We supply automated handling equipment to builders of packing and palletising lines, who fit it into their own installations. They are asking us for a low driverless pallet truck: two forks and a head, no mast and no driver.

1. Volume: 300 trucks a year.
2. Load: 1,000 kg, its centre 600 mm from the heel of the forks.
3. Travel: at least 0.85 m/s laden, on slopes of up to 3%, and turning on the spot with the full load.
4. Pallets: EN 13698-1, 800 x 1,200 mm, entered from the 800 mm side. The openings are 100 mm high and lie 72.5 to 300 mm either side of the pallet's middle. The forks must not stick out beyond the 1,200 mm pallet.
5. Lift: the pallet at least 50 mm clear of the floor, within 4 s.
6. Size: at most 1,600 mm long, 740 mm wide and 360 mm high. Mass at most 200 kg without load.
7. Floor: indoor concrete that is washed. Every driven wheel must stay in contact over dips of 4 mm. Spray and dirt must not reach the electrics.
8. Energy: eight hours on a charge, driving a third of the time.
9. Charging: unattended, nose first, at either of our stations. One has two contacts, 46 mm either side of the middle and 78 mm above the floor, 58 V and 20 A. The other is wireless, 85 kHz and 600 W, centred 148 mm above the floor.
10. Safety: ISO 3691-4. The truck must stop for a person ahead, standing or lying, and have an emergency stop. Brakes must hold truck and load without power.
11. Breakdown: with a flat battery, the truck can be towed and its load let down under control.
12. Service: a worn driven wheel can be changed on site without disturbing the electronics.

**Design reasoning**

**What the load asks of each wheel**

Truck and load weigh about 1,180 kg. Climbing 3% takes 1,180 x 9.81 x 0.03 = 347 N, rolling at 2% another 231 N, and accelerating at 0.3 m/s² 354 N: 932 N in all.

The driven axle stands 145 mm ahead of the heel and the castors swivel 975 mm behind it, with 42 mm of trail. Head first, the castors touch the floor at 1,017 mm and carry 9.81 x 745 / 1,162 = 6.3 kN of the payload. With the truck's own weight, I estimate 3.5 kN on each castor and 2.3 kN on each driven wheel. Forks first, the castors swing round to 933 mm and each takes about 3.8 kN.

**Two driven wheels, or one that steers**

A single steered wheel would allow plain rollers in the forks. It would have to give all of 932 N x 0.0625 m = 58 N·m, beyond a size 60 gearbox's 44 N·m, and it still needs a second motor, to steer, and a slewing ring in the head. Two driven wheels share the torque at 29 N·m each and steer by their difference in speed. The price is a swivelling castor in each fork.

**Fitting two coaxial drives across the head**

Gearbox and motor together are 235 mm long. Beside the wheel, starting at the rocker plate 184 mm from the middle, each drive would pass the middle line by 51 mm. Even at 740 mm of width the two would overlap. So the gearbox stands inside a hollow spindle and the wheel turns around it on two 70 x 90 x 10 bearings. The motors then end 16 mm apart. The gearbox shaft carries torque only, through a keyed cap to the hub.

Each 750 W motor gives 2.4 x 20 x 0.9 = 43 N·m at the wheel, against 29 needed. At 3,000 rpm the 125 mm wheel runs at 0.98 m/s.

**Keeping both driven wheels on the floor**

Each drive sits on a rocker that swings about a pin 85 mm behind the axle. A coil spring holds the tyre down. The payload turns the rocker by 1 degree onto a steel sleeve, so the spring never has to carry it. Downward, 3.3 degrees gives 4.9 mm at the wheel.

The pin is screwed up into seats that open downward, and the spring lever is a fork that slides off its bolt. With the belly pan off and the motor unplugged, the whole drive drops out below.

**Lifting inside 95 mm of fork**

Lifting forks on a carriage in the head means a moment of 9.81 kN x 0.6 m = 5.9 kN·m at the heel. Over 250 mm of guide height that is 24 kN on the guide rollers, and the forks must carry the moment in whatever height the fixed legs below leave.

Instead each fork is a fixed tray with a cover that rises from it. One scissor with 140 mm arms would have supports only 90 mm apart at full lift, so a load centre 45 mm off its middle would tip it. Two scissors, 422 mm apart and pulled by one carriage, keep the load centre between them.

The arms are 140 mm between end pins and go from 17.5 to 50 degrees, which gives 65 mm of lift for 43 mm of carriage travel. The low start sets the thrust: 5.07 kN / tan 17.5° = 16 kN a fork. A 32 x 5 ball screw turns that into 14 N·m. A 400 W motor through 16:1 gives 1.27 x 16 x 0.9 = 18 N·m. A pair of taper roller bearings holds the screw, and one of them takes the thrust. Four driving arms share it. The load centre lies nearer the far scissor, whose arms take up to 4.5 kN a pin, or 23 MPa in a 16 x 12 mm bush.

**The tray and its castor**

The tray is a 4.76 mm channel of S355. Bending is greatest under the front scissor, 3.5 kN x 0.585 m - 2.8 kN x 0.355 m = 1.05 kN·m, and 1.05 kN·m / 13,500 mm³ = 78 MPa with the spines ignored. Behind the lift the floor ends in a dam that keeps the castor's dirt out, and the two walls alone carry the castor. At their R14 reliefs 48 mm of height is left: 3.5 kN x 122 mm / (2 x 1,846 mm³) = 116 MPa, before the notch raises it.

The castors have twin 65 mm wheels under a flat crossed roller race.

**A nose that charges two ways**

The nose is steel up to 98 mm and ABS above. The receiving coil starts at 118 mm, behind the plastic and 20 mm clear of the steel. Two copper pads in an acetal block stand 1 mm proud of the skirt for the contact station.

**Power, safety and cables**

A 51.2 V, 20 Ah lithium iron phosphate pack stands across the rear of the head. It feeds two dual-axis servo drives through a fuse and two contactors. A safety relay reads stop button, scanner and fork-tip sensors, and takes torque and brake supply off the drives. The brakes then give 2 x 3.2 x 20 / 0.0625 = 2,050 N and, with the 231 N of rolling resistance, stop the laden truck in about 0.25 m, within the scanner's 1 m field, if the floor gives a grip of 2,050 / 4,600 = 0.45. A wet one may not, so the laden stop must be measured on a wet 3% descent and the scanner's field set to it.

A service plug releases the brakes of a dead truck from a hand-held 24 V pack. The lift motors' windings are shorted whenever their axis is off, so a released load creeps down.

Fork cables stay on the fixed tray: a junction box, an open channel past the screw, then ports in the rear wall. No cable follows the cover.

**Processes for 300 trucks**

- Chassis, covers and pan are laser-cut, bent where needed and powder coated; no press tool is needed.
- Arms, spines, tracks and tie bars are laser-cut, then faced and reamed, because circlips and bushes need true thickness and seats.
- Pins are turned from 42CrMo4, hardened and ground. Blocks and yokes are milled.
- Tyres are cast onto their hubs. Lamp holders and boss hoods are sintered from nylon, which avoids a mould for 600 pieces of each a year.

Motors, gearboxes, screws, bearings, battery, drives, scanner and sensors are bought.

**Assembly and service**

The chassis is welded and coated first, and the boss hoods are glued to its wheel guards. Castors and drives go in from below. Each lift is built on the bench as a cassette, lowered into its tray and screwed from below, and its cover is screwed on from above. Battery, electronics shelf, band and deck follow. Two magnetic lids open onto fuse, plugs and drives.

**Check against the brief**

The model below does not yet have the shorter fork noses (4), the lips round the rockers, the closed corners of the wheel guards and the grub screws in the rear wall (7), the larger pack (8) and the added detection of persons (10). They, the last above all, and the measured wet stop hold up its release.

1. Volume: met; no process needs more than 300 trucks a year.
2. Load: to be tested. The sums above hold for lift, tray and drives with 1,000 kg at 600 mm; the castors' treads and fatigue at the tray's reliefs are still open.
3. Speed: met, 0.98 m/s. Slope: met on torque. A sharp 3% crest takes 1,162 / 4 x 0.03 = 8.7 mm of the 15 mm under the trays. Turning on the spot: to be tested. I estimate 7 N·m to swivel each laden castor, so 7 / 0.042 x 1.12 x 2 = 373 N·m of yaw. The drives give 316 rated and 515 at peak, so it relies on peak torque, and on a grip of 373 / 0.46 / 2,300 = 0.35, which must be tried on a wet floor.
4. Pallet: height and width met, length not assured. The forks are 95 mm high, lie 100 to 290 mm from the middle and are 1,200 mm long. There is nothing to spare in length: the tips end flush only if the pallet stands against the head, and stick out if a fork is made long or a pallet short. The fork noses must be shortened by both tolerances.
5. Lift: met. 95 + 65 - 100 = 60 mm, about 58 with the chassis settled and bent, in about 3 s.
6. Size: met, 1,452 x 664 x 320 mm over screw heads and stop button. Mass: estimated at 180 kg, to be weighed. Both must be checked again with the larger pack (8) and the added detection (10).
7. Dips: met, 4.9 mm. A wheel hanging in a dip has only its spring behind it, so its grip is low. Spray: missed. The pan's slots for the rocker plates open into the head with gaps of about 2 mm beside each plate and 10 mm at its ends, and each wheel guard is open round its spindle. Rubber lips must close both and still let the rocker swing through its 4.3 degrees; their shape must be worked out and tried. The walls of each guard also stand about 4.6 mm apart at its two outer corners; they must run on below the bends until they meet, and the corners be welded shut. The two M10 threads in the rear wall go right through, so a greased grub screw must close each while no eye bolt is in it. Elsewhere the protection is provided for but still to be tested. A fixed nylon hood covers each drive cap's boss, which turns outside its wheel guard. Rubber lips fill the 2 mm that the deck leaves round the scanner and the 3 mm between each fork's cover and the rear wall. A raised cover leaves a gap at the fork's tip, so the lamp boards there are cast in clear resin, which the model does not show.
8. Eight hours: missed if always laden, otherwise to be tested. Of 1,024 Wh, the electronics take 46 W x 8 h = 368, and brakes and contactors 43 W x 2.7 h = 116. That leaves about 200 W while driving. The laden truck needs 231 N x 0.98 m/s / 0.8 = 283 W on the level, so the charge lasts only if part of the driving is empty. Always laden, the shift takes 368 + 116 + 283 x 2.7 = 1,248 Wh, and two more scanners (10) at 10 W another 160, so the pack must grow to about 35 Ah, or 1,792 Wh. That makes it some 70 mm thicker and 7 kg heavier, and the head must be lengthened for it within the 1,600 mm allowed.
9. Charging: positions met for both stations, with the pads centred 46 mm from the middle and 78 mm up, and the coil 148 mm up; wireless power to be tested.
10. Safety: missed for a person lying down. The scanner looks out above the deck, at more than 216 mm, and the nose has no bumper. Forks first, the truck has only a single beam in each tip and creeps at 0.3 m/s, so it can miss a standing person too. The nose needs a safety scanner low enough to see a lying person, and the fork end safety-rated detection across the pallet's full width. Where they fit must be worked out, and they may cost length and running time. Standing persons in front of the head, emergency stop and brakes are provided for, with conformity to be assessed. Holding without power: met, with 2,050 N against 347 on a 3% slope, and 1.3 N·m at each lift motor against 16 kN x 5 mm / 2π / 16 = 0.8.
11. Breakdown: towing met. A pallet on the forks covers the M10 threads for eye bolts in the rear wall, so the nose has two more, in blocks welded to the base plate. Up a 3% slope the laden truck takes 347 + 231 = 578 N, besides the drag of its gearboxes, and each eye bolt bears 2.2 kN. Lowering is to be tested; I expect about two minutes.
12. Wheel change: met, with the head raised. Pan, pin screws and motor plugs free the drive, and its cap and circlip free the wheel.

design.py (build123d, millimetres) builds the pieces and their assembly, and ends with product, the parts list, where each made piece names the folder of its shop programs. Its other words: bodies: what moves as one, the first standing still; joins: how the copies of a body hold; joints: a tree, each at 0 in the pose drawn; stops: copies that meet at the end of a range; loops: pins that close a linkage; couples: gears, screws, belts and cables; rolls: how it runs on the floor; springs: their two ends; cables: drawn only; order: each copy with the way it comes from, and how far; show: about six seconds of the product at work; along: threaded on before the wire is fixed; carries: the load of its use; yearly: how many are made in a year; spec: the ratings, loads, sizes and flows of such a product; drives: what moves each axis; tools: tool points with their payload. Part 1 of 4:

FILE: design.py
"""Low pallet-fork AGV for 1,000 kg: two driven wheels in the head, a castor and a screw-driven double scissor in each fork.

X runs along the forks toward the head, from the fork heel; Y is to the left; Z is up from the floor.
"""
import math

from build123d import *


# ---------------------------------------------------------------- stock and standards
T_LID, T_SHEET, T_FORK, T_BASE, T_WALL, T_SPINE, T_ARM, T_KNUCKLE = 1.52, 3.04, 4.76, 6.35, 7.94, 9.53, 12.7, 25.4
T_PAN, T_GUARD, T_BOARD, T_LENS = 1.9, 2.28, 1.6, 1.5
BEND_R, SHELF_R = 5, 3.5
LEAD_IN, RELIEF, PLAY = 0.5, 1, 0.6  # PLAY: the gap between cut, bent or welded pieces
PITCH = {3: 0.5, 4: 0.7, 5: 0.8, 6: 1, 8: 1.25, 10: 1.5}
CLEAR = {3: 3.4, 4: 4.5, 5: 5.5, 6: 6.6, 8: 9}
EDGE_THREAD, FLANK_THREAD, PLATE_THREAD, NUT_THREAD, PAD_THREAD, CLAMP_THREAD = 13, 8.5, 11.5, 15.5, 7.5, 8.5  # depths of blind threads
SINK = 2.24  # ISO 10642 head, in thread diameters
SIDES = (-1, 1)  # right, left
X, Y, Z = Vector(1, 0, 0), Vector(0, 1, 0), Vector(0, 0, 1)
UP, DOWN = (Align.CENTER, Align.CENTER, Align.MIN), (Align.CENTER, Align.CENTER, Align.MAX)

# ---------------------------------------------------------------- outside
GROUND = 15
FLOOR_Z, BASE_Z = GROUND + T_FORK, GROUND + T_BASE
HEAD_L, HEAD_HALF, CORNER_X, CORNER_Y = 250, 330, 65, 135
CORNER_ANGLE = math.degrees(math.atan2(CORNER_X, CORNER_Y))
SKIRT_Z, STEP_Z, STEP_X, NOSE_Z, NOSE_HALF = 92, 124, (50, 82), 98, 88
LAMP_Z, LAMP_H, LAMP_SIDE, LAMP_FRONT = 79, 26, 38, 100  # lengths from the corner
PAD_Y, PAD_Z, PAD_W, PAD_H, PAD_R, PAD_PROUD, PAD_COLLAR = 46, 78, 50, 28, 3, 1, 2
GAUGE_W, GAUGE_H, GAUGE_BAR = 180, 11, (54, 8)
SOUNDER_AT, BUTTON_AT, BUTTON_D = (92, 114), (145, 172), 19  # x, z on the right and the left side
FORK_L, FORK_HALF, FORK_Y, FORK_Z, HEEL_GAP = 1200, 95, 195, 95, 3  # EN 13698-1 pallet: openings 72.5 to 300 from its middle
FORK_EDGE_Z, TAPER_X, TIP_HALF, TIP_EDGE_Z, TIP_CLIMB = 18, -1020, 50, 52, 40  # TIP_CLIMB: where along the taper the edge starts to rise
BUMPER_X, BUMPER_Z, BUMPER_T, BUMPER_HALF, BUMPER_L = -1188, 37, 19.05, 40, 38  # the step under each tip
COVER_ROW_X, COVER_ROW_PITCH = -247, 23  # two rows of three screw heads in each fork's top
UNDER_Z = FORK_Z - T_FORK
LOWER_POST, UPPER_POST = 115, 70
SHELF_Z = BASE_Z + LOWER_POST + T_SHEET  # top face
DECK_Z = SHELF_Z + UPPER_POST  # underside
DECK_TOP, RIM_CHAMFER = DECK_Z + T_BASE, 2
LID_INSET, LID_REAR_Y, LID_FRONT_Y, LID_R, LID_SEAT = 10, 160, 90, 5, 0.8
BAND_TOP = DECK_Z - PLAY
POD_X, POD_L, POD_W, POD_H, POD_WALL, POD_R = 70, 88.9, 66.675, 70, 3, 8  # a stock tube
POD_TOP = DECK_TOP + POD_H
STOP_X, STOP_HOLE, STOP_DISC, STOP_RISE = 60, 22.3, 60, 33  # IEC 60947-5-1 hole
AERIAL_Y, AERIAL_Z, AERIAL_L, AERIAL_HOLE = -18, 263, 20, 6.5  # SMA bulkhead; the tip stays inside the heel
ROOF_X, CHEEK_X, CHEEK_L, CHEEK_ANGLE = (91, 222), (135, 195), 25, 45
SCANNER_X, SCANNER_W, SCANNER_BODY, SCANNER_D, SCANNER_HEAD, SCANNER_LIFT = 172, 106, 59, 84, 58, 15

# ---------------------------------------------------------------- tray and lift, about the fork's middle
TRAY_HALF, TRAY_Z, DAM_X, DAM_Z = 87.5, 88, -893, 74  # the floor ends in a dam, which keeps the castor's dirt off the lift
LEG_ANGLE, TRAY_NOSE_X = 24, -1170  # where the cover's edge rises above the tray at full lift, the gap between the two widens toward the tip, from about 14 mm to 30
LEG_ROOT_R, DAM_ROOT_R = 14, 8  # where the floor ends, the walls alone carry the castor's load
RAMP_X, RAMP_ANGLE, RAMP_START, TIP_SENSOR_Z, SENSOR_RECESS, SENSOR_SLOT = -1060, 10, 15, 69, 2, 14
TIP_LAMP, TIP_WINDOW, TIP_SPACER = 45, (12, 38), 3  # along the ramp
STROKE, ARM_L, ARM_END_R, ARM_MID_R = 65, 140, 13.5, 17.5  # at full lift the cover's edge is still 5 below the tray's
PIN_Z, TOP_PIN_Z, SCREW_Z = 34, 76, 55
PIVOT_X = (-298, -720)  # the fixed pivots of the two scissors
SPAN = math.sqrt(ARM_L**2 - (TOP_PIN_Z - PIN_Z) ** 2)
TRAVEL = SPAN - math.sqrt(ARM_L**2 - (TOP_PIN_Z - PIN_Z + STROKE) ** 2)
SLIDER_X = [x - SPAN for x in PIVOT_X]
PIN_D, PIN_RUN, PIN_PRESS, PIN_HEAD, PIN_HEAD_H, STUB_L, STUB_SEAT = 16, 15.97, 16.03, 22, 1.5, 54, 21
SHAFT_D, SHAFT_RUN, SHAFT_PRESS, SHAFT_BODY = 22, 21.97, 22.04, 24  # the far scissor's shafts are thick up to their journals
GROOVE_D, GROOVE_W, PIN_END = 15.2, 1.1, 2.6  # DIN 471 16 x 1
BUSH_D, BUSH_PRESS, BUSH_L, BUSH_FLANGE, BUSH_LIP = 18, 18.03, 12, 24, 1
ARM_T, BAR_T = 12, 9  # arms; spines, cover tracks and tie bars: all faced to thickness, so that the circlips seat
SPINE_Y, TRACK_Y, DRIVING_Y, TIE_Y = 40.5, 41.5, 53.2, 40  # inner faces, and the tie bar's outer face
SPINE_OUT, TRACK_OUT, FOLLOWING_Y = SPINE_Y + BAR_T, TRACK_Y + BAR_T, DRIVING_Y + ARM_T + BUSH_LIP
INNER_END, OUTER_END = DRIVING_Y + ARM_T + PIN_END, FOLLOWING_Y + ARM_T + PIN_END
ROLLER_D, ROLLER_FLANGE, ROLLER_SLOT, SPACER_BORE = 22, 27, 22.2, 16.5
HOUSING_X, HOUSING_L, HOUSING_Z = -230, 80, (88 - 66.675, 88)  # a stock bar's height
CUP_D, CUP_W, CONE_D, TAPER_W, RIB_D, RIB_L = 47, 11.5, 25, 15, 40, 20  # ISO 355 32005, packed with grease for life
SEAL_W, SEAL_LAND = 7, 10  # DIN 3760 32 x 47
HOUSING_END = HOUSING_X - HOUSING_L
SHOULDER_X = HOUSING_END + SEAL_W + 1
SCREW_D, SCREW_LEAD, SCREW_L, JOURNAL_L = 32, 5, 130, 68
NUT_X, NUT_D, NUT_L, NUT_FLANGE, NUT_FLATS, NUT_T, NUT_PCD = -380, 50, 52, 80, 62, 12, 65  # DIN 69051-5 32 x 5
*NUT_HOLES, NIPPLE_AT = [(NUT_PCD / 2 * math.cos(math.radians(a)), NUT_PCD / 2 * math.sin(math.radians(a))) for a in (0, 45, 135, 180, 225, 315, 22.5)]
BLOCK_L, BLOCK_Z, EAR_L, TIE_Z = 90, (22.5, 86), 25, (21.5, 76)
DOWEL_D, DOWEL_L, PRESS = 12, 20, 0.03
HOUSING_DOWEL, HOUSING_SCREWS = (-258, 46), [(-278, 52), (-278, 30)]
BLOCK_DOWEL, BLOCK_SCREWS = (-456, 60), [(-434, 64), (-456, PIN_Z)]
SPINE_END, SPINE_TOP, SPINE_SCREW_X = -880, 61.5, (-244, -366, -455, -788, -873)  # a screw at each end of a roller track, so that the tray backs it
TRACK_X, TRACK_SCREW_X = (-212, -884), (*[COVER_ROW_X + k * COVER_ROW_PITCH for k in (1, 0, -1)], -786, -875)
SWITCH_GAP, BRACKET_X, BRACKET_Z, BRACKET_W, BRACKET_TOP, BRACKET_FOOT = 1, -787, 78, 36, 27, 46
DOWN_SWITCH_X, BRACKET_SCREWS = BRACKET_X + 16, [(BRACKET_X + 39, s * 10) for s in SIDES]
GUIDE_W, GUIDE_WALL, GUIDE_AT, GUIDE_X, GUIDE_SCREW_X, GUIDE_THREAD = 7.938, 1, (36.3, 80.5), (-232, -490), (-252, -298), 6.5
COVER_SCREWS = [(x, s * (TRACK_Y + BAR_T / 2)) for x in TRACK_SCREW_X for s in SIDES]
SPINE_SCREWS = [(x, s * (SPINE_Y + BAR_T / 2)) for x in SPINE_SCREW_X for s in SIDES]
PLATE_SCREWS = [(s * 35, e * 13) for s in SIDES for e in SIDES]  # across and up from the screw's axis

# ---------------------------------------------------------------- motors and gearboxes
TRAVEL_MOTOR = dict(flange=80, spigot=70, circle=90, screw=6, shaft=19, shaft_l=35, stator=82, brake=33, encoder=20, adapter=40)  # 80 mm servo flange
LIFT_MOTOR = dict(flange=60, spigot=50, circle=70, screw=5, shaft=14, shaft_l=30, stator=66, brake=30, encoder=19, adapter=32)  # 60 mm servo flange
TRAVEL_RATIO, LIFT_RATIO, MOTOR_FLANGE_T = 20, 16, 8
GEAR_D, GEAR_L, GEAR_SPIGOT, GEAR_PCD, GEAR_SHAFT, GEAR_SHAFT_L = 60, 60, 40, 52, 14, 35  # size 60 planetary output face
KEY_W, KEY_L, KEY_AT, KEYWAY_TO = 5, 25, 21, 9.3  # DIN 6885 A
LIFT_GEAR_X = HOUSING_X + T_BASE
COLLAR_AT, COLLAR_W, PINCH_OUT, PINCH_SEAT = 11, 12, 4.5, 6  # the clamp hub on a motor shaft

# ---------------------------------------------------------------- drive wheel and rocker
WHEEL_D, WHEEL_W, AXLE_X, WHEEL_Y = 125, 50, 145, 230
AXLE_Z = WHEEL_D / 2
HUB_D, HUB_PCD, HUB_SHOULDER, HUB_THREAD = 110, 100, 84, 11.5
KEYING_W, KEYING_DEPTH, TYRE_EDGE = 6, 1.5, 3  # the groove in each rim, which its tyre is cast into
WHEEL_BEARING, BEARING_PITCH, BEARING_Y, INNER_SHOULDER = (70, 90, 10), 27, 206, 76  # ISO 15 6814
ROCKER_Y, ROCKER_R, ROCKER_FLAT, ROCKER_NECK = 184, 55, 48, 58
SPINDLE_Y, SPINDLE_FLANGE, SPINDLE_T, SPINDLE_PCD, SPINDLE_SPIGOT, SPINDLE_END = ROCKER_Y + T_ARM, 98, 7.3, 86, 68, 9
TRAVEL_GEAR_Y = ROCKER_Y - 1 + GEAR_L
CAP_D, CAP_T, CAP_BOSS, CAP_L, CAP_PILOT, SPINDLE_PILOT = 113, 6, 30, 22, 2, 5
ROCKER_X, KNUCKLE_W, KNUCKLE_H, LEVER_W, LEVER_H, LEVER_SLOT = 60, 86, 66, 44, 105, 12
KNUCKLE_Y = ROCKER_Y + KNUCKLE_W / 2
CHEEK_IN = KNUCKLE_W / 2 + BUSH_LIP + PLAY  # from the knuckle's middle
CHEEK_MID, CHEEK_FRONT, PIN_FLATS, PIN_SEAT, PIN_OUT = CHEEK_IN + T_SPINE / 2, 20, 12, 16.2, 2.5  # the pin is screwed up into open seats, so the whole drive drops out below
SPRING_ARM, SPRING_OD, SPRING_WIRE, SPRING_COILS, SPRING_FREE = 85, 31, 4.5, 3.5, 46
SPRING_L, SPRING_Z = ROCKER_X - T_KNUCKLE / 2 - T_WALL, AXLE_Z + SPRING_ARM
BUMP, DROOP, SLEEVE_D, SLEEVE_BORE, SLEEVE_L = 1, 3.3, 21, 10.2, 37.7  # the payload lowers the nose by 1.6
BOLT_D, BOLT_L, BOLT_M, BOLT_THREAD = 10, 65, 8, 13  # ISO 7379
SLEEVE_FLOOR = BOLT_THREAD - T_WALL
GUARD_R, GUARD_Y, GUARD_NOTCHES = 65.5, (199, 265.3), (104, 38)  # room round the axle; outer faces; notches for the spindle and the cap's boss
HOOD_END, HOOD_T = 281, 3  # the hood over that boss: its end's inner face, and its wall

# ---------------------------------------------------------------- castor
CASTOR_X, TRAIL, CASTOR_D, CASTOR_W, CASTOR_HUB, CASTOR_CROWN = -975, 42, 65, 26, 50, 60  # long trail and crowned treads, so that it swivels under the payload
CASTOR_BEARING = (20, 42, 12)  # ISO 15 6004
RACE, RACE_Z, RACE_PCD, RACE_SINK, RACE_PLAY = (35, 95, 15), 68, (45, 83), 5, 0.1
YOKE_D, YOKE_WEB, YOKE_FLANGE_Z, YOKE_TAIL, YOKE_FOOT, SHIM_T = 58, 12, 63, TRAIL + 16, 16.5, 1
CASTOR_Y = YOKE_WEB / 2 + SHIM_T + CASTOR_W / 2
CASTOR_PLATE_L, CASTOR_PLATE_Z, CASTOR_PLATE_CORNER, CASTOR_TAB, RACE_WINDOW = 116, TRAY_Z, (18, 12), 40, 72
CABLE_GROOVE_Y, CABLE_GROOVE = 62, (6.35, 5)
RACE_SEAT = RACE_Z + RACE[2] - CASTOR_PLATE_Z + T_ARM

# ---------------------------------------------------------------- inside the head
INNER_HALF = HEAD_HALF - T_SHEET
WELL = [(98, 168), (44, 168), (44, 286), (78, 286), (78, 262.5), (127, 262.5), (127, 281), (163, 281), (163, 262.5), (203, 262.5), (209.5, 256), (209.5, 200), (203, 200)]  # a drive's plan
PAN = [(80, 155), (30, 155), (30, 297), (190, 297), (215, 245)]
PAN_SLOTS, PAN_HOLE = [(98, (202, 263)), (74, (182, 210))], 4.2  # length, and from y to y: for the tyre and the rocker plate
PAN_SCREWS = [(x, s * y) for x, y in ((37, 190), (37, 290), (145, 290), (209, 120), (88, 70)) for s in SIDES]
EYE_AT, EYE_M = (305, 104), 10  # y, z: threads for DIN 580 eye bolts, to tow the truck or to raise its head
TOW_AT, TOW_BLOCK, TOW_THREAD = (183, 42), (T_KNUCKLE, 18, 36), 16  # y, z: the same in the nose, where no pallet covers them
PORT_AT, PORT_D, PALLET_SENSOR_AT = (216, 58), 44, (305, 70)  # y, z in the rear wall
TAB_W, TAB_L, TAB_HOLE, SIDE_SCREW_AT, FRONT_SCREW_AT = 24, 100, 30, (40, 135), (177, 102)
BATTERY, STRAP, PAD_T, FOAM_T, CUSHION = (90, 338, 178), (25, 160, 4), 3, 6, (80, 36, 4)
BATTERY_X = T_WALL + BATTERY[0] / 2
CLAMP_Y, CLAMP_W, CLAMP_PITCH, CLAMP_SCREW_X, CLAMP_X, CLAMP_LIP = 110, 40, 22, 4.6, T_WALL + BATTERY[0] + PLAY + T_SHEET, 24
POSTS = [(x, s * y) for x, y in ((216, 186), (121, 308)) for s in SIDES]
SHELF_X, SHELF_HALF, SHELF_LIPS = (104, 231), 317, ((170, 20), (85, 36))  # half width and depth of the rear and front lips
CLINCH_HOLE, STANDOFF_HOLE = 5.4, 4.2
SCANNER_SCREWS = [(SCANNER_X + e * 43, s * 43) for e in SIDES for s in SIDES]
COIL, COIL_Z, COIL_SCREWS = (14, 170, 60), 148, [(s * 60, 124) for s in SIDES]  # 20 clear of the steel skirt
IO_BOARD, IO_AT, IO_HOLES, IO_STANDOFF = (80, 100), (152, 246), (70, 90), 12
IO_SCREWS = [(IO_AT[0] + e * IO_HOLES[0] / 2, IO_AT[1] + s * IO_HOLES[1] / 2) for e in SIDES for s in (-1, 0, 1)]
IO_PLUGS = {"right fork": (-34, -29), "right pallet": (-34, -12), "left pallet": (-34, 12), "left fork": (-34, 29),  # on the board, from its middle
            "right lamp": (34, -33), "gauge": (34, -16), "left lamp": (34, 14), "supply": (34, 30),
            "battery": (-19, -44), "drives": (-2, -44), "computer": (17, -44), "safety": (-18, 44), "sounder": (-1, 44), "button": (16, 44), "service": (-10, -34)}
LAMP_BOARD, LAMP_HOLES, LAMP_ALONG, LAMP_DEPTH, LAMP_BOSS = (60, 20), 52, 32, 8, 9
FLOOR_LAMPS = [(223, s * 212) for s in SIDES]  # they light the floor under the nose
HOLDER_FEET = [(s * 8, 22) for s in SIDES]  # along the corner face, and in from it
BLOCK_FEET, FOOT_THREAD, PAD_WALL, CONTACT_HALF, CONTACT_H = [(237, s * 55) for s in SIDES], 15, 9, 75, 76.2
POD_PITCH, FOOT_W = 54, 12
FOOT_Y = (POD_W - FOOT_W) / 2 - POD_WALL
POD_SCREWS = [(POD_X + e * POD_PITCH / 2, s * FOOT_Y) for e in SIDES for s in SIDES]
ROOF_SCREWS = [(98, s * 14) for s in SIDES]
MAGNETS, MAGNET_D, MAGNET_H, MAGNET_SEAT = [(22, 305), (22, 172), (165, 305), (222, 112)], 10, 3, 10.1
HATCH = [(36, 182), (196, 134), (196, 222), (164, 288), (36, 288)]
DECK_PORT = (100, 16, 26)  # x, length, width
DECK_PINS, DECK_PIN, DECK_PIN_OUT = [(T_WALL / 2, s * 200) for s in SIDES], (4, 12), 3  # they take a push on deck or pod into the rear wall
PRY_Y, PRY_L, PRY_W, PRY_DEPTH = 240, 14, 12.7, 2.5  # a screwdriver lifts each lid here
EAR, EAR_T, SOCKET, JUNCTION_X = 10, 3, 12, -630


def put(at, z=Z, x=None):
    """A place whose Z points along z, and its X along x."""
    z = Vector(z)
    return Location(Plane(Vector(at), x_dir=x or (X if abs(z.X) < 0.9 else Y), z_dir=z))


# Electrical units, each screwed down by two ears: length between the ears, width and height; sockets in rows; places
UNITS = {
    "Servo drive": ((100, 84, 34), (4, 3), [put((154, s * 118, SHELF_Z), x=Y) for s in SIDES]),
    "Computer": ((82, 78, 36), (3, 1), [put((152, -247, SHELF_Z), x=Y)]),
    "Converter": ((70, 42, 48), (3, 1), [put((220, 127, BASE_Z), x=Y)]),
    "Rectifier": ((70, 42, 48), (5, 1), [put((220, -127, BASE_Z), x=Y)]),
    "Braking resistor": ((60, 30, 16), (1, 1), [put((70, 304, BASE_Z))]),
    "Precharge resistor": ((40, 20, 16), (2, 1), [put((70, -304, BASE_Z))]),
    "Contactor": ((38, 36, 46), (2, 2), [put((T_WALL, -286, z), X) for z in (147, 187)]),
    "Safety relay": ((40, 72, 56), (2, 3), [put((T_WALL, 287, 167), X)]),
    "Fuse holder": ((52, 24, 26), (3, 1), [put((T_WALL, -216, 190), X)]),
    "Bus block": ((52, 24, 26), (4, 1), [put((T_WALL, 216, 190), X)]),
    "Junction box": ((80, 26, 14), (5, 1), [put((JUNCTION_X, s * FORK_Y, FLOOR_Z)) for s in SIDES]),
}
UNIT_SCREWS = [place * Pos(e * (size[0] + EAR) / 2, 0) for size, _, places in UNITS.values() for place in places for e in SIDES]
SHELF_NUTS, BASE_TAPS, WALL_TAPS = ([p.position for p in UNIT_SCREWS[a:b]] for a, b in ((0, 6), (6, 14), (14, 24)))
TRAY_TAPS = [(p.position.X, 0) for p in UNIT_SCREWS[24:26]] + BRACKET_SCREWS

# Frames: the corner faces (X along the face, Y inward) and the ramp under a tip (X toward the tip, Z upward)
CORNER_WAYS = [Vector(CORNER_X, -s * CORNER_Y).normalized() for s in SIDES]
CORNERS = [Vector(HEAD_L - CORNER_X, s * HEAD_HALF) for s in SIDES]
CORNER_IN = [Vector(-CORNER_Y, -s * CORNER_X).normalized() for s in SIDES]
HOLDERS = [put(at + way * LAMP_ALONG + Z * BASE_Z, x=way * -s) for s, at, way in zip(SIDES, CORNERS, CORNER_WAYS)]  # Y inward
RAMP = put((RAMP_X, 0, GROUND), Z.rotate(Axis.Y, RAMP_ANGLE), (-X).rotate(Axis.Y, RAMP_ANGLE))


# ================================================================ features
def bore(d, depth):
    """A flat-bottomed hole down from the current locations."""
    Cylinder(d / 2, depth, align=DOWN, mode=Mode.SUBTRACT)


def sunk(d, mouth, depth):
    """A hole with a 90 degree countersink."""
    bore(d, depth)
    Cone(d / 2, mouth / 2, (mouth - d) / 2, align=DOWN, mode=Mode.SUBTRACT)


def screw_seat(m, depth):
    sunk(CLEAR[m], SINK * m, depth)


def reamed(d, depth):
    sunk(d, d + 2 * LEAD_IN, depth)


def tapped(m, depth):
    """A blind thread, drilled three pitches deeper."""
    bore(m, depth)
    bore(core(m), depth + 3 * PITCH[m])


def core(m):
    return round(m - PITCH[m] + 0.001, 1)


def bent_section(points, t, r, plane=Plane.XY):
    """The section of a sheet whose outside follows the points, turning left."""
    with BuildSketch(plane) as section:
        with BuildLine():
            FilletPolyline(*points, radius=r + t)
            offset(amount=t, side=Side.LEFT)
        make_face()
    return section.sketch


def turned(*points):
    """A piece revolved about Z from (diameter, z) corners."""
    with BuildPart() as piece:
        with BuildSketch(Plane.XZ):
            Polygon(*[(d / 2, z) for d, z in points], align=None)
        revolve(axis=Axis.Z)
    return piece.part


def sleeve(inner, outer, length, lead=0):
    if not lead:
        return turned((inner, 0), (outer, 0), (outer, length), (inner, length))
    return turned((inner, lead), (inner + 2 * lead, 0), (outer - 2 * lead, 0), (outer, lead), (outer, length - lead), (outer - 2 * lead, length), (inner + 2 * lead, length), (inner, length - lead))


def head_outline(inset=0, rear=0):
    """The head's plan, from the right rear corner round the nose."""
    a = math.radians(CORNER_ANGLE)
    side = (HEAD_L - CORNER_X - inset * math.tan(math.pi / 4 - a / 2), HEAD_HALF - inset)
    nose = (HEAD_L - inset, HEAD_HALF - CORNER_Y - inset * math.tan(a / 2))
    return both_sides([(rear, HEAD_HALF - inset), side, nose])


def both_sides(half):
    """An outline from its left half, which runs from the rear to the front."""
    return [(x, -y) for x, y in half] + half[::-1]


def ring_of(pcd, count, start=0):
    return [(pcd / 2 * math.cos(math.radians(start + 360 * k / count)), pcd / 2 * math.sin(math.radians(start + 360 * k / count))) for k in range(count)]


GEAR_HOLES, HUB_HOLES, SPINDLE_HOLES = ring_of(GEAR_PCD, 4, 45), ring_of(HUB_PCD, 6), ring_of(SPINDLE_PCD, 6)
RACE_HOLES = [ring_of(pcd, 8, 22.5) for pcd in RACE_PCD]

# ================================================================ welded chassis
BASE_THREADS = {3: PAN_SCREWS, 4: [*[(p.X, p.Y) for p in BASE_TAPS], *[tuple((h * Pos(*f)).position)[:2] for h in HOLDERS for f in HOLDER_FEET]], 5: POSTS}
CLAMP_SCREWS = [(CLAMP_SCREW_X, s * CLAMP_Y + e * CLAMP_PITCH / 2) for s in SIDES for e in SIDES]
CLAMP_Z = DECK_Z - T_SHEET


def make_base_plate():
    with BuildPart() as plate:
        with BuildSketch(Plane.XY.offset(GROUND)) as plan:
            Polygon(*head_outline(T_SHEET, T_WALL), align=None)
            fillet(plan.vertices().filter_by(lambda v: v.X > T_WALL + 1), BEND_R)
        extrude(amount=T_BASE)
        with BuildSketch(Plane.XY.offset(GROUND)) as opening:  # both drives go in from below
            Polygon(*both_sides(WELL), align=None)
            fillet(opening.vertices(), 3)
        extrude(amount=T_BASE, mode=Mode.SUBTRACT)
        for m, points in BASE_THREADS.items():
            with Locations(*[(x, y, BASE_Z) for x, y in points]):
                bore(m, T_BASE)
        with Locations(*[(x, y, BASE_Z) for x, y in FLOOR_LAMPS]):
            bore(8, T_BASE)
        with Locations(*[put((x, y, GROUND), -Z) for x, y in BLOCK_FEET]):
            screw_seat(5, T_BASE)
    return plate.part


def make_belly_pan():  # its underside at z = 0; shuts the head off from the floor
    with BuildPart() as pan:
        with BuildSketch() as plan:
            Polygon(*both_sides(PAN), align=None)
            for length, span in PAN_SLOTS:
                with Locations(*[(AXLE_X, s * sum(span) / 2) for s in SIDES]):
                    Rectangle(length, span[1] - span[0], mode=Mode.SUBTRACT)
            fillet(plan.vertices(), 4)
        extrude(amount=T_PAN)
        with Locations(*[put((x, y, 0), -Z) for x, y in PAN_SCREWS]):
            sunk(PAN_HOLE, SINK * 3, T_PAN)
    return pan.part


def guard_notch(y, width):
    """Open downward, so that the drive drops out."""
    with BuildSketch(Plane.XZ.offset(-y)) as notch:
        SlotCenterToCenter(2 * AXLE_Z, width, rotation=90)
    return notch.sketch


def make_wheel_guard():  # the left one, origin on the floor under the axle; keeps spray and cables apart from the tyre
    half, top, corner = GUARD_R + T_GUARD, AXLE_Z + GUARD_R + T_GUARD, 2 * T_GUARD + RELIEF
    inner, outer = GUARD_Y
    with BuildPart() as guard:
        extrude(bent_section([(half, BASE_Z), (half, top), (-half, top), (-half, BASE_Z)], T_GUARD, T_GUARD, Plane.XZ.offset(-inner)), outer - inner - corner, dir=Y)
        extrude(bent_section([(outer, BASE_Z), (outer, top), (inner, top)], T_GUARD, T_GUARD, Plane.YZ), half - corner, both=True)
        extrude(guard_notch(outer, GUARD_NOTCHES[1]), T_GUARD, both=True, mode=Mode.SUBTRACT)
    return guard.part


def make_guard_plate():  # shuts the wheel guard toward the motor
    with BuildPart() as plate:
        with BuildSketch(Plane.XZ.offset(-GUARD_Y[0])) as outline:
            with Locations((0, BASE_Z)):
                Rectangle(2 * GUARD_R, AXLE_Z + GUARD_R - BASE_Z, align=(Align.CENTER, Align.MIN))
            fillet(outline.vertices().group_by(Axis.Y)[-1], T_GUARD + 1)
        extrude(amount=T_GUARD, dir=Y)
        extrude(guard_notch(GUARD_Y[0], GUARD_NOTCHES[0]), T_GUARD, both=True, mode=Mode.SUBTRACT)
    return plate.part


def make_boss_hood():  # in the left guard's frame; covers the boss that turns outside the guard, and is open downward, so that the drive drops out
    outer, width = GUARD_Y[1], GUARD_NOTCHES[1]
    with BuildPart() as hood:
        extrude(guard_notch(outer, width + 2 * HOOD_T), HOOD_END + HOOD_T - outer, dir=Y)
        extrude(guard_notch(outer, width), HOOD_END - outer, dir=Y, mode=Mode.SUBTRACT)
        with Locations((0, outer, BASE_Z)):
            Box(4 * width, 4 * width, 4 * width, align=DOWN, mode=Mode.SUBTRACT)
    return hood.part


def make_rear_wall():
    with BuildPart() as wall:
        with BuildSketch(Plane.YZ):
            with Locations((0, (GROUND + DECK_Z) / 2)):
                Rectangle(2 * INNER_HALF, DECK_Z - GROUND)
            with Locations(*[(s * CLAMP_Y, DECK_Z) for s in SIDES]):  # seats of the battery clamps
                Rectangle(CLAMP_W + 1, 2 * T_SHEET, mode=Mode.SUBTRACT)
            with Locations(*[(s * PORT_AT[0], PORT_AT[1]) for s in SIDES]):  # cable ports
                Circle(PORT_D / 2, mode=Mode.SUBTRACT)
            for d, points in ((12, [(s * PALLET_SENSOR_AT[0], PALLET_SENSOR_AT[1]) for s in SIDES]), (BOLT_M, [(s * KNUCKLE_Y, SPRING_Z) for s in SIDES]),
                              (EYE_M, [(s * EYE_AT[0], EYE_AT[1]) for s in SIDES]), (4, [(p.Y, p.Z) for p in WALL_TAPS])):
                with Locations(*points):
                    Circle(d / 2, mode=Mode.SUBTRACT)
        extrude(amount=T_WALL)
        with Locations(*[(x, y, CLAMP_Z) for x, y in CLAMP_SCREWS]):
            tapped(3, CLAMP_THREAD)
        with Locations(*[(x, y, DECK_Z) for x, y in DECK_PINS]):
            bore(DECK_PIN[0] - PRESS, DECK_PIN[1] - DECK_PIN_OUT + 1)
    return wall.part


def lamp_cut(side):
    """The room of a corner lens, cut square through the side and the corner face."""
    at, way, inward = (v[side > 0] for v in (CORNERS, CORNER_WAYS, CORNER_IN))
    rear, front = at - X * LAMP_SIDE, at + way * LAMP_FRONT
    points = [rear + Y * side * 10, at + Vector(20, side * 10), front - inward * 10, front + inward * 10, rear - Y * side * 10]
    with BuildSketch(Plane.XY.offset(LAMP_Z - LAMP_H / 2)) as plan:
        Polygon(*[(p.X, p.Y) for p in points[::-side]], align=None)
    return plan.sketch


def seam_outline(top):
    """Seen from the side: all above or below the seam between skirt and band."""
    with BuildSketch(Plane.XZ) as outline:
        Polygon((-1, STEP_Z), (STEP_X[0], STEP_Z), (STEP_X[1], SKIRT_Z), (HEAD_L + 1, SKIRT_Z), (HEAD_L + 1, top), (-1, top), align=None)
    return outline.sketch


def make_skirt():
    with BuildPart() as skirt:
        extrude(bent_section(head_outline(), T_SHEET, BEND_R, Plane.XY.offset(GROUND)), STEP_Z - GROUND, dir=Z)
        extrude(seam_outline(DECK_Z), HEAD_HALF + 1, both=True, mode=Mode.SUBTRACT)
        with Locations((HEAD_L - T_SHEET / 2, 0, SKIRT_Z)):
            Box(T_SHEET, 2 * NOSE_HALF, NOSE_Z - SKIRT_Z, align=UP)
        for side in SIDES:
            extrude(lamp_cut(side), LAMP_H, dir=Z, mode=Mode.SUBTRACT)
        with BuildSketch(Plane.YZ.offset(HEAD_L)):
            with Locations(*[(s * PAD_Y, PAD_Z) for s in SIDES]):
                RectangleRounded(PAD_W + 2 * (PAD_COLLAR + PLAY), PAD_H + 2 * (PAD_COLLAR + PLAY), PAD_R + PAD_COLLAR + PLAY)
        extrude(amount=-T_SHEET, mode=Mode.SUBTRACT)
        with Locations(*[put((HEAD_L, s * TOW_AT[0], TOW_AT[1]), X) for s in SIDES]):  # eye bolts pass through here into the tow blocks
            bore(EYE_M + 1, T_SHEET)
    return skirt.part


def make_tow_block():  # origin on the base plate, in the block's front face; its thread is blind, so that no spray gets in
    with BuildPart() as tow:
        Box(*TOW_BLOCK, align=(Align.MAX, Align.CENTER, Align.MIN))
        with Locations(put((0, 0, TOW_AT[1] - BASE_Z), X)):
            tapped(EYE_M, TOW_THREAD)
    return tow.part


def make_band_tab():  # backs the band and takes its screw
    with BuildPart() as tab:
        with BuildSketch():
            with Locations((0, TAB_L / 2 - TAB_HOLE)):
                RectangleRounded(TAB_W, TAB_L, 3)
            Circle(4 / 2, mode=Mode.SUBTRACT)
        extrude(amount=T_BASE)
    return tab.part


def make_rocker_cheek():  # origin on the pin
    wall, base, top, seat, roof = T_WALL - ROCKER_X, BASE_Z - AXLE_Z, STEP_Z - AXLE_Z, PIN_SEAT / 2, PIN_FLATS / 2
    with BuildPart() as cheek:
        with BuildSketch() as outline:
            Polygon((wall, base), (-seat - 8, base), (-seat, -PIN_FLATS), (-seat, roof), (seat, roof), (seat, -roof), (seat + 2, -PIN_FLATS), (CHEEK_FRONT, -PIN_FLATS), (CHEEK_FRONT, 26), (wall + 10, top), (wall, top), align=None)
            fillet(outline.vertices().group_by(Axis.X)[-1].sort_by(Axis.Y)[-1], 14)
            fillet(outline.vertices().filter_by(lambda v: abs(v.Y - roof) < 0.01), 2)
        extrude(amount=T_SPINE / 2, both=True)
        with Locations(put((0, roof, 0), -Y)):
            tapped(6, EDGE_THREAD)
    return cheek.part


def ramp_z(x):
    """The height of the ramp's underside."""
    return GROUND + (RAMP_X - x) * math.tan(math.radians(RAMP_ANGLE))


def leg_y(x, inside=False):
    """The half width of the tray where its walls run together toward the tip."""
    a = math.radians(LEG_ANGLE)
    return TRAY_HALF - (TAPER_X - x) * math.tan(a) - inside * T_FORK / math.cos(a)


TRAY_NOSE_HALF = leg_y(TRAY_NOSE_X) - T_FORK * math.cos(math.radians(LEG_ANGLE))


def make_tray():
    corner = T_FORK + BEND_R + RELIEF
    floor_end, leg_z = DAM_X + corner + RELIEF, GROUND + corner
    knee_x = RAMP_X - corner / math.tan(math.radians(RAMP_ANGLE))
    with BuildPart() as tray:
        extrude(bent_section([(-TRAY_HALF, TRAY_Z), (-TRAY_HALF, GROUND), (TRAY_HALF, GROUND), (TRAY_HALF, TRAY_Z)], T_FORK, BEND_R, Plane.YZ), -floor_end, dir=-X)
        extrude(bent_section([(DAM_X, DAM_Z), (DAM_X, GROUND), (floor_end, GROUND)], T_FORK, BEND_R, Plane.XZ), TRAY_HALF - corner, both=True)
        for s in SIDES:  # the walls run on past the castor to the tip, their lower edges rising with the ramp
            tip, knee = Vector(TRAY_NOSE_X, s * leg_y(TRAY_NOSE_X)), Vector(knee_x, s * leg_y(knee_x))
            extrude(bent_section([(floor_end, s * TRAY_HALF), (TAPER_X, s * TRAY_HALF), (tip.X, tip.Y)][::s], T_FORK, BEND_R, Plane.XY.offset(leg_z)), TRAY_Z - leg_z, dir=Z)
            way, length = (tip - knee).normalized(), (tip - knee).length
            with BuildSketch(Plane(knee + Z * leg_z, x_dir=way, z_dir=way.cross(Z))):
                Polygon((0, 0), (length, 0), (length, ramp_z(TRAY_NOSE_X) - leg_z), align=None)
            extrude(amount=T_FORK + 1, both=True, mode=Mode.SUBTRACT)
        with Locations(*[put((floor_end - LEG_ROOT_R, s * TRAY_HALF, leg_z), Y * s) for s in SIDES]):  # a round relief at the root of each wall's free edge
            bore(2 * LEG_ROOT_R, T_FORK)
        with BuildSketch(Plane.XY.offset(GROUND)):  # a round-ended relief each side of the dam's bend, where the walls pass that load to the floor
            with Locations(*[((DAM_X + floor_end) / 2, s * (TRAY_HALF - corner - DAM_ROOT_R)) for s in SIDES]):
                SlotCenterToCenter(floor_end - DAM_X, 2 * DAM_ROOT_R)
        extrude(amount=corner, mode=Mode.SUBTRACT)
        with Locations((CASTOR_X, 0, TRAY_Z)):  # these notches set the castor plate's height
            Box(CASTOR_TAB + 0.2, 2 * FORK_HALF, T_ARM, align=DOWN, mode=Mode.SUBTRACT)
        with Locations(*[(x, y, FLOOR_Z) for x, y in TRAY_TAPS]):
            bore(4, T_FORK)
        with Locations(*[put((x, y, GROUND), -Z) for x, y in SPINE_SCREWS]):
            screw_seat(6, T_FORK)
    return tray.part


def make_tray_nose():  # the ramp and end wall between the tray's walls
    cos = math.cos(math.radians(RAMP_ANGLE))
    start_x, neck = RAMP_X - RAMP_START * cos, (RAMP_X - TRAY_NOSE_X) / cos - T_FORK - BEND_R
    with BuildPart() as nose:
        extrude(bent_section([(TRAY_NOSE_X, TRAY_Z), (TRAY_NOSE_X, ramp_z(TRAY_NOSE_X)), (start_x, ramp_z(start_x))], T_FORK, BEND_R, Plane.XZ), TRAY_NOSE_HALF, both=True)
        with BuildSketch(Plane(RAMP)):
            Polygon(*both_sides([(u, leg_y(RAMP_X - u * cos, inside=True)) for u in (RAMP_START, neck)]), align=None)
        extrude(amount=T_FORK)
        with BuildSketch(Plane(RAMP * Pos(TIP_LAMP, 0))):
            RectangleRounded(*TIP_WINDOW, 3)
            with GridLocations(0, LAMP_HOLES, 1, 2):
                Circle(3 / 2)
        extrude(amount=T_FORK, mode=Mode.SUBTRACT)
        with Locations(put((TRAY_NOSE_X, 0, TIP_SENSOR_Z), -X)):
            bore(12, T_FORK)
    return nose.part


def make_tip_bumper():  # its underside at z = 0; soft, so that it pinches nothing against the cover's edge
    rear = BUMPER_X + BUMPER_L
    with BuildPart() as bumper:
        with BuildSketch() as plan:
            Polygon(*both_sides([(BUMPER_X, BUMPER_HALF), (rear, BUMPER_HALF + BUMPER_L * math.tan(TIP_ANGLE)), (rear, leg_y(rear)), (TRAY_NOSE_X, leg_y(TRAY_NOSE_X))]), align=None)
            fillet(plan.vertices().filter_by(lambda v: abs(v.Y) > BUMPER_HALF - 1), 6)
        extrude(amount=BUMPER_T)
    return bumper.part


def make_castor_plate(grooved=True):  # origin on the swivel axis, in the top face
    end, half = CASTOR_PLATE_L / 2, TRAY_HALF - T_FORK
    with BuildPart() as plate:
        with BuildSketch():
            Polygon(*both_sides([(-end, half - CASTOR_PLATE_CORNER[1]), (CASTOR_PLATE_CORNER[0] - end, half), (end, half)]), align=None)
            Rectangle(CASTOR_TAB, 2 * TRAY_HALF)
        extrude(amount=-T_ARM)
        if grooved:  # the tip's cables lie here, above the castor's sweep
            with Locations(*[(0, s * CABLE_GROOVE_Y) for s in SIDES]):
                Box(CASTOR_PLATE_L, *CABLE_GROOVE, align=DOWN, mode=Mode.SUBTRACT)
        with Locations(put((0, 0, -T_ARM), -Z)):
            reamed(RACE[1] + RACE_PLAY, RACE_SEAT)
        bore(RACE_WINDOW, T_ARM)
        with Locations(*RACE_HOLES[1]):
            bore(4, T_ARM)
    return plate.part


# ================================================================ fork cover
TIP_ANGLE = math.atan2(FORK_HALF - TIP_HALF, FORK_L + TAPER_X)
NOSE_ROOT = TAPER_X - T_FORK * math.sin(TIP_ANGLE)
NOSE_POINTS = [(NOSE_ROOT, FORK_HALF), (-FORK_L, TIP_HALF), (-FORK_L, -TIP_HALF), (NOSE_ROOT, -FORK_HALF)]


def make_fork_cover():
    flat = FORK_HALF - T_FORK - BEND_R - RELIEF
    with BuildPart() as cover:
        extrude(bent_section([(FORK_HALF, FORK_EDGE_Z), (FORK_HALF, FORK_Z), (-FORK_HALF, FORK_Z), (-FORK_HALF, FORK_EDGE_Z)], T_FORK, BEND_R, Plane.YZ.offset(-HEEL_GAP)), -TAPER_X - HEEL_GAP, dir=-X)
        with BuildSketch(Plane.XY.offset(UNDER_Z)) as tongue:  # fills the nose band
            Polygon(*NOSE_POINTS, align=None)
            offset(amount=-T_FORK, kind=Kind.INTERSECTION)
            fillet(tongue.vertices().group_by(Axis.X)[0], BEND_R)
            with Locations((TAPER_X, 0)):
                Rectangle(12, 2 * flat, align=(Align.MAX, Align.CENTER))
            Rectangle(2 * FORK_L, 2 * flat, mode=Mode.INTERSECT)
        extrude(amount=T_FORK)
        with Locations(*[(x, y, FORK_Z) for x, y in COVER_SCREWS]):
            screw_seat(6, T_FORK)
    return cover.part


def make_heel_lip():  # glued to the cover's end; slides on the rear wall
    with BuildPart() as lip:
        extrude(bent_section([(FORK_HALF, FORK_EDGE_Z), (FORK_HALF, FORK_Z), (-FORK_HALF, FORK_Z), (-FORK_HALF, FORK_EDGE_Z)], T_FORK, BEND_R, Plane.YZ), HEEL_GAP, dir=-X)
    return lip.part


def make_fork_nose():
    with BuildPart() as nose:
        extrude(bent_section(NOSE_POINTS, T_FORK, BEND_R, Plane.XY.offset(FORK_EDGE_Z)), FORK_Z - FORK_EDGE_Z, dir=Z)
        rise, length = TIP_EDGE_Z - FORK_EDGE_Z, math.dist(*NOSE_POINTS[:2]) - 12
        for s in SIDES:  # the lower edge climbs toward the tip
            along = Vector(-FORK_L - NOSE_ROOT, s * (TIP_HALF - FORK_HALF)).normalized()
            with BuildSketch(Plane((NOSE_ROOT, s * FORK_HALF, FORK_EDGE_Z), x_dir=along, z_dir=along.cross(Z))):
                Polygon((TIP_CLIMB, 0), (length + 30, 0), (length + 30, rise), (length, rise), align=None)
            extrude(amount=60, both=True, mode=Mode.SUBTRACT)
        with BuildSketch(Plane.YZ.offset(-FORK_L)):  # the tip sensor looks through here; open downward, so that the rising cover never crosses its beam
            with Locations((0, TIP_EDGE_Z)):
                SlotCenterToCenter(2 * (TIP_SENSOR_Z - TIP_EDGE_Z), SENSOR_SLOT, rotation=90)
        extrude(amount=T_FORK, mode=Mode.SUBTRACT)
    return nose.part


def make_cover_track():  # drawn in the fork's X and Z, about its middle plane; hangs on both scissors, so the cover's screws find it
    with BuildPart() as track:
        with BuildSketch(Plane.XZ):
            with Locations((sum(TRACK_X) / 2, (SPINE_TOP + UNDER_Z) / 2)):
                RectangleRounded(TRACK_X[0] - TRACK_X[1], UNDER_Z - SPINE_TOP, 3)
            with Locations(*[(x + TRAVEL / 2, TOP_PIN_Z) for x in SLIDER_X]):
                SlotCenterToCenter(TRAVEL + 2, ROLLER_SLOT, mode=Mode.SUBTRACT)
        extrude(amount=BAR_T / 2, both=True)
        with Locations(*[put((x, BAR_T / 2, TOP_PIN_Z), Y) for x in PIVOT_X]):
            reamed(PIN_D, BAR_T)
        with Locations(*[(x, 0, UNDER_Z) for x in TRACK_SCREW_X]):
            tapped(6, EDGE_THREAD)
    return track.part


# ================================================================ lift cassette
ROLLER_SLOTS = [(x + TRAVEL / 2 - 0.6, TRAVEL + 1) for x in SLIDER_X]  # middle and length; the end toward the head is the upper stop
SPINE_SEATS = [(PIN_D, (PIVOT_X[0], PIN_Z)), (SHAFT_D, (PIVOT_X[1], PIN_Z)), (DOWEL_D, HOUSING_DOWEL)]


def make_spine():  # drawn in the fork's X and Z, about its middle plane
    with BuildPart() as spine:
        with BuildSketch(Plane.XZ):
            with Locations(((HOUSING_X + SPINE_END) / 2, (FLOOR_Z + SPINE_TOP) / 2)):
                RectangleRounded(HOUSING_X - SPINE_END, SPINE_TOP - FLOOR_Z, 2)
            for x, length in ROLLER_SLOTS:
                with Locations((x, PIN_Z)):
                    SlotCenterToCenter(length, ROLLER_SLOT, mode=Mode.SUBTRACT)
        extrude(amount=BAR_T / 2, both=True)
        for d, (x, z) in SPINE_SEATS:
            with Locations(put((x, BAR_T / 2, z), Y)):
                reamed(d, BAR_T)
        with Locations(*[put((x, s * BAR_T / 2, z), Y * s) for x, z in HOUSING_SCREWS for s in SIDES]):  # sunk on both faces: one piece serves left and right
            screw_seat(6, BAR_T)
        with Locations(*[put((x, 0, FLOOR_Z), -Z) for x in SPINE_SCREW_X]):
            tapped(6, EDGE_THREAD)
    return spine.part


def make_tie_bar():  # drawn in the fork's X and Z, about its middle plane
    front, rear = NUT_X - EAR_L - 0.5, SLIDER_X[1] - 15
    with BuildPart() as bar:
        with BuildSketch(Plane.XZ):
            Polygon((rear, TIE_Z[0]), (front, TIE_Z[0]), (front, TIE_Z[1]), (rear + 60, TIE_Z[1]), (rear, PIN_Z + 15), align=None)
            with Locations((PIVOT_X[1] - TRAVEL / 2, TIE_Z[0])):  # arches over the pivot shaft
                RectangleRounded(TRAVEL + SHAFT_BODY + 8, 2 * (PIN_Z + SHAFT_BODY / 2 + 2 - TIE_Z[0]), 10, mode=Mode.SUBTRACT)
        extrude(amount=BAR_T / 2, both=True)
        for d, points in ((PIN_D, [(x, PIN_Z) for x in SLIDER_X]), (DOWEL_D, [BLOCK_DOWEL])):
            with Locations(*[put((x, BAR_T / 2, z), Y) for x, z in points]):
                reamed(d, BAR_T)
        with Locations(*[put((x, s * BAR_T / 2, z), Y * s) for x, z in BLOCK_SCREWS for s in SIDES]):
            screw_seat(6, BAR_T)
    return bar.part


def flank_holes(half, pin, pin_depth, dowel, screws):
    """Pin seat, dowel seat and threads in both flanks of a block."""
    for s in SIDES:
        with Locations(put((pin, s * half, PIN_Z), Y * s)):
            reamed(PIN_D, pin_depth)
        with Locations(put((dowel[0], s * half, dowel[1]), Y * s)):
            reamed(DOWEL_D - PRESS, DOWEL_L - BAR_T)
        with Locations(*[put((x, s * half, z), Y * s) for x, z in screws]):
            tapped(6, FLANK_THREAD)


NUT_SEAT, SCREW_WAY, FRONT_SEAT = NUT_L - NUT_T + 1, SCREW_D + 2, SHOULDER_X + TAPER_W - HOUSING_END
HOUSING_STUB, BLOCK_HALF, GUIDE_LEDGE = SPINE_Y - OUTER_END + STUB_L, TIE_Y - BAR_T, GUIDE_AT[0] - GUIDE_W / 2 - 0.3
BLOCK_STUB, REAR_SEAT = BLOCK_HALF - INNER_END + STUB_L, HOUSING_L - FRONT_SEAT - RIB_L
GUIDE_SCREWS = [(x, s * GUIDE_AT[0], GUIDE_AT[1]) for s in SIDES for x in GUIDE_SCREW_X]


def make_thrust_housing():  # drawn in the fork's frame
    with BuildPart() as housing:
        with Locations((HOUSING_X - HOUSING_L / 2, 0, HOUSING_Z[0])):
            Box(HOUSING_L, 2 * SPINE_Y, HOUSING_Z[1] - HOUSING_Z[0], align=UP)
        with Locations(*[(HOUSING_X - HOUSING_L / 2, s * SPINE_Y, HOUSING_Z[1]) for s in SIDES]):  # a ledge for the cable guide of either fork
            Box(HOUSING_L, 2 * (SPINE_Y - GUIDE_LEDGE), HOUSING_Z[1] - GUIDE_AT[1], align=DOWN, mode=Mode.SUBTRACT)
        with Locations(*GUIDE_SCREWS):
            tapped(3, GUIDE_THREAD)
        with Locations(put((HOUSING_END, 0, SCREW_Z), -X)):
            reamed(CUP_D - PRESS, FRONT_SEAT)
        with Locations(put((HOUSING_X, 0, SCREW_Z), X)):
            reamed(CUP_D - PRESS, REAR_SEAT)
            bore(RIB_D, HOUSING_L)
            with Locations(*PLATE_SCREWS):
                tapped(5, PLATE_THREAD)
        flank_holes(SPINE_Y, PIVOT_X[0], HOUSING_STUB, HOUSING_DOWEL, HOUSING_SCREWS)
    return housing.part

def make_slide_block():  # drawn in the fork's frame
    with BuildPart() as block:
        with Locations((NUT_X - BLOCK_L / 2, 0, BLOCK_Z[0])):
            Box(BLOCK_L, 2 * BLOCK_HALF, BLOCK_Z[1] - BLOCK_Z[0], align=UP)
        with Locations((NUT_X - EAR_L / 2, 0, BLOCK_Z[0])):
            Box(EAR_L, 2 * TIE_Y, TIE_Z[1] - BLOCK_Z[0], align=UP)
        with Locations(put((NUT_X, 0, SCREW_Z), X)):
            reamed(NUT_D, NUT_SEAT)
            bore(SCREW_WAY, BLOCK_L)
            with Locations(*NUT_HOLES):
                tapped(8, NUT_THREAD)
        flank_holes(BLOCK_HALF, SLIDER_X[0], BLOCK_STUB, BLOCK_DOWEL, BLOCK_SCREWS)
    return block.part


def make_gearbox_plate():  # floats on its screws until the gearbox has centred itself in the ball screw
    with BuildPart() as plate:
        with BuildSketch() as outline:
            RectangleRounded(2 * TIE_Y, 42, 3)
            Circle(34)
            Circle(GEAR_SPIGOT / 2 + 0.25, mode=Mode.SUBTRACT)
            with Locations(*PLATE_SCREWS):
                Circle(CLEAR[5] / 2, mode=Mode.SUBTRACT)
        extrude(amount=T_BASE)
        with Locations(*[put((x, y, 0), -Z) for x, y in GEAR_HOLES]):
            screw_seat(5, T_BASE)
    return plate.part


def make_scissor_arm():
    with BuildPart() as arm:
        with BuildSketch():
            with BuildLine():
                lean = math.asin((ARM_MID_R - ARM_END_R) / (ARM_L / 2))
                mid, end = (Vector(r * math.sin(lean), r * math.cos(lean)) for r in (ARM_MID_R, ARM_END_R))
                RadiusArc((0, ARM_MID_R), mid, ARM_MID_R)
                Line(mid, end + X * ARM_L / 2)
                RadiusArc(end + X * ARM_L / 2, (ARM_L / 2 + ARM_END_R, 0), ARM_END_R)
                mirror(about=Plane.XZ)
                mirror(about=Plane.YZ)
            make_face()
        extrude(amount=-ARM_T)
        with GridLocations(ARM_L / 2, 0, 3, 1):
            reamed(BUSH_D, ARM_T)
    return arm.part


def clip_end(z, way=1):
    """Corners of a pin's end at z, with its circlip groove, in the order of travel toward the end."""
    root = z - way * (PIN_END - 0.1)
    return [(PIN_RUN, root), (GROOVE_D, root), (GROOVE_D, root + way * GROOVE_W), (PIN_RUN, root + way * GROOVE_W), (PIN_RUN, z - way * 0.3), (PIN_RUN - 0.6, z), (0, z)]


ARM_PIN_L, LUG_PIN_L, LUG_COLLAR = OUTER_END - DRIVING_Y, INNER_END - TRACK_OUT, DRIVING_Y - BUSH_LIP - TRACK_OUT
ROLLER_L, PIVOT_SPACER_L, ROLLER_COLLAR = DRIVING_Y - BUSH_LIP - SPINE_Y, FOLLOWING_Y - BUSH_LIP - SPINE_OUT - 0.1, FOLLOWING_Y - DRIVING_Y


def make_arm_pin():  # pressed into the driving arm, so that it stays square in the other arm's bush
    seat = ARM_T - 0.2
    return turned((0, -PIN_HEAD_H), (PIN_HEAD - 1, -PIN_HEAD_H), (PIN_HEAD, 0.5 - PIN_HEAD_H), (PIN_HEAD, 0), (BUSH_PRESS, 0), (BUSH_PRESS, seat - 0.5), (BUSH_PRESS - 1, seat), (PIN_RUN, seat), *clip_end(ARM_PIN_L))


def collar_pin(seat_d, seat_l, collar, *end):
    """Pressed in up to its collar, which starts at z = 0."""
    return turned((0, -seat_l), (seat_d - 2, -seat_l), (seat_d, 1 - seat_l), (seat_d, 0), (PIN_HEAD, 0), (PIN_HEAD, collar), (PIN_RUN, collar), *end)


def make_lug_pin():  # in the cover track; the driving arm hinges on it
    return collar_pin(PIN_PRESS, BAR_T, LUG_COLLAR, *clip_end(LUG_PIN_L))


def make_roller_pin():  # in the following arm; its roller runs in the cover track
    end = ROLLER_COLLAR + ROLLER_L
    return collar_pin(BUSH_PRESS, ARM_T, ROLLER_COLLAR, (PIN_RUN, end - 0.5), (PIN_RUN - 1, end), (0, end))


def make_stub_pin():
    return turned((0, 0), (PIN_PRESS - 2, 0), (PIN_PRESS, 1), (PIN_PRESS, STUB_SEAT), (PIN_RUN, STUB_SEAT), *clip_end(STUB_L))


def shaft(*half):
    """Alike at both ends."""
    return turned(*[(d, -z) for d, z in half[::-1]], *half)


def make_pivot_shaft():  # pressed into both spines, which its body spaces
    shoulder = FOLLOWING_Y - BUSH_LIP - 0.05
    return shaft((SHAFT_BODY, SPINE_Y), (SHAFT_PRESS, SPINE_Y), (SHAFT_PRESS, SPINE_OUT), (SHAFT_RUN, SPINE_OUT), (SHAFT_RUN, shoulder - 0.5), (SHAFT_RUN - 1, shoulder), (PIN_RUN, shoulder), *clip_end(OUTER_END))


def make_slider_shaft():  # pressed into both tie bars; its body runs into the seats on a slope
    shoulder = BLOCK_HALF - RELIEF
    return shaft((SHAFT_BODY, shoulder), (PIN_PRESS + 2 * RELIEF, shoulder), (PIN_PRESS, BLOCK_HALF), (PIN_PRESS, TIE_Y), (PIN_RUN, TIE_Y), *clip_end(INNER_END))


def make_roller():  # runs greased; its flange guides the scissor along spine or cover track
    neck = BAR_T + 0.2
    return turned((PIN_D + 0.03, 0), (ROLLER_D - 1, 0), (ROLLER_D, 0.5), (ROLLER_D, neck), (ROLLER_FLANGE, neck), (ROLLER_FLANGE, ROLLER_L), (PIN_D + 1, ROLLER_L), (PIN_D + 0.03, ROLLER_L - 0.5))


def make_pivot_spacer():
    return sleeve(SPACER_BORE, BUSH_FLANGE, PIVOT_SPACER_L, LEAD_IN)


def make_guide_tube():  # takes the sensor cable past the screw; open along its top, so that the cable is laid in with its plugs on
    with BuildPart() as guide:
        with BuildSketch():
            Rectangle(GUIDE_W, GUIDE_W, align=(Align.CENTER, Align.MIN))
            with Locations((0, GUIDE_WALL)):
                Rectangle(GUIDE_W - 2 * GUIDE_WALL, GUIDE_W, align=(Align.CENTER, Align.MIN), mode=Mode.SUBTRACT)
        extrude(amount=GUIDE_X[0] - GUIDE_X[1])
        with Locations(*[put((0, 0, GUIDE_X[0] - x), -Y) for x in GUIDE_SCREW_X]):
            bore(CLEAR[3], GUIDE_WALL)
    return guide.part


def make_switch_bracket():  # drawn in the fork's frame; one switch looks up at the cover, one at the slider shaft, and each is set in its thread
    with BuildPart() as bracket:
        extrude(bent_section([(BRACKET_X + BRACKET_TOP, BRACKET_Z), (BRACKET_X, BRACKET_Z), (BRACKET_X, FLOOR_Z), (BRACKET_X + BRACKET_FOOT, FLOOR_Z)], T_SHEET, T_SHEET, Plane.XZ), BRACKET_W / 2, both=True)
        with Locations(put((DOWN_SWITCH_X, 0, BRACKET_Z)), put((BRACKET_X, 0, PIN_Z), -X)):
            bore(8, T_SHEET)
        with Locations(*[(x, y, FLOOR_Z + T_SHEET) for x, y in BRACKET_SCREWS]):
            bore(CLEAR[4], T_SHEET)
    return bracket.part


# ================================================================ drive wheel and rocker
def make_rocker_plate():  # origin on the axle, the inboard face at z = 0 for the left wheel
    root = ROCKER_X + T_KNUCKLE / 2 - AXLE_X
    with BuildPart() as plate:
        with BuildSketch():
            Circle(ROCKER_R)
            Polygon((root, -ROCKER_NECK / 2), (-20, -ROCKER_FLAT), (-20, ROCKER_FLAT), (root, ROCKER_NECK / 2), align=None)
            Rectangle(4 * ROCKER_R, 2 * ROCKER_FLAT, mode=Mode.INTERSECT)
        extrude(amount=T_ARM)
        with Locations((0, 0, T_ARM)):
            reamed(SPINDLE_SPIGOT, T_ARM)
        with Locations(*[put((x, y, 0), -Z) for x, y in SPINDLE_HOLES]):
            screw_seat(6, T_ARM)
    return plate.part


def make_rocker_knuckle(width=KNUCKLE_W):  # origin on the pin; X along the pin, Y up the spring lever
    with BuildPart() as knuckle:
        with BuildSketch() as outline:
            Rectangle(width, KNUCKLE_H)
            Rectangle(LEVER_W, LEVER_H, align=(Align.CENTER, Align.MIN))
            fillet(outline.vertices().filter_by(lambda v: abs(v.X) < LEVER_W / 2 + 1), 8)
            with Locations((0, LEVER_H)):  # a fork, which slides off the spring bolt
                SlotCenterToCenter(2 * (LEVER_H - SPRING_ARM), LEVER_SLOT, rotation=90, mode=Mode.SUBTRACT)
        extrude(amount=T_KNUCKLE / 2, both=True)
        with Locations(*[put((s * width / 2, 0, 0), X * s) for s in SIDES]):
            reamed(BUSH_D, width)
    return knuckle.part


ROCKER_PIN_HALF, FLATS_FROM = CHEEK_IN + T_SPINE + PIN_OUT, KNUCKLE_W / 2 + BUSH_LIP + 0.1
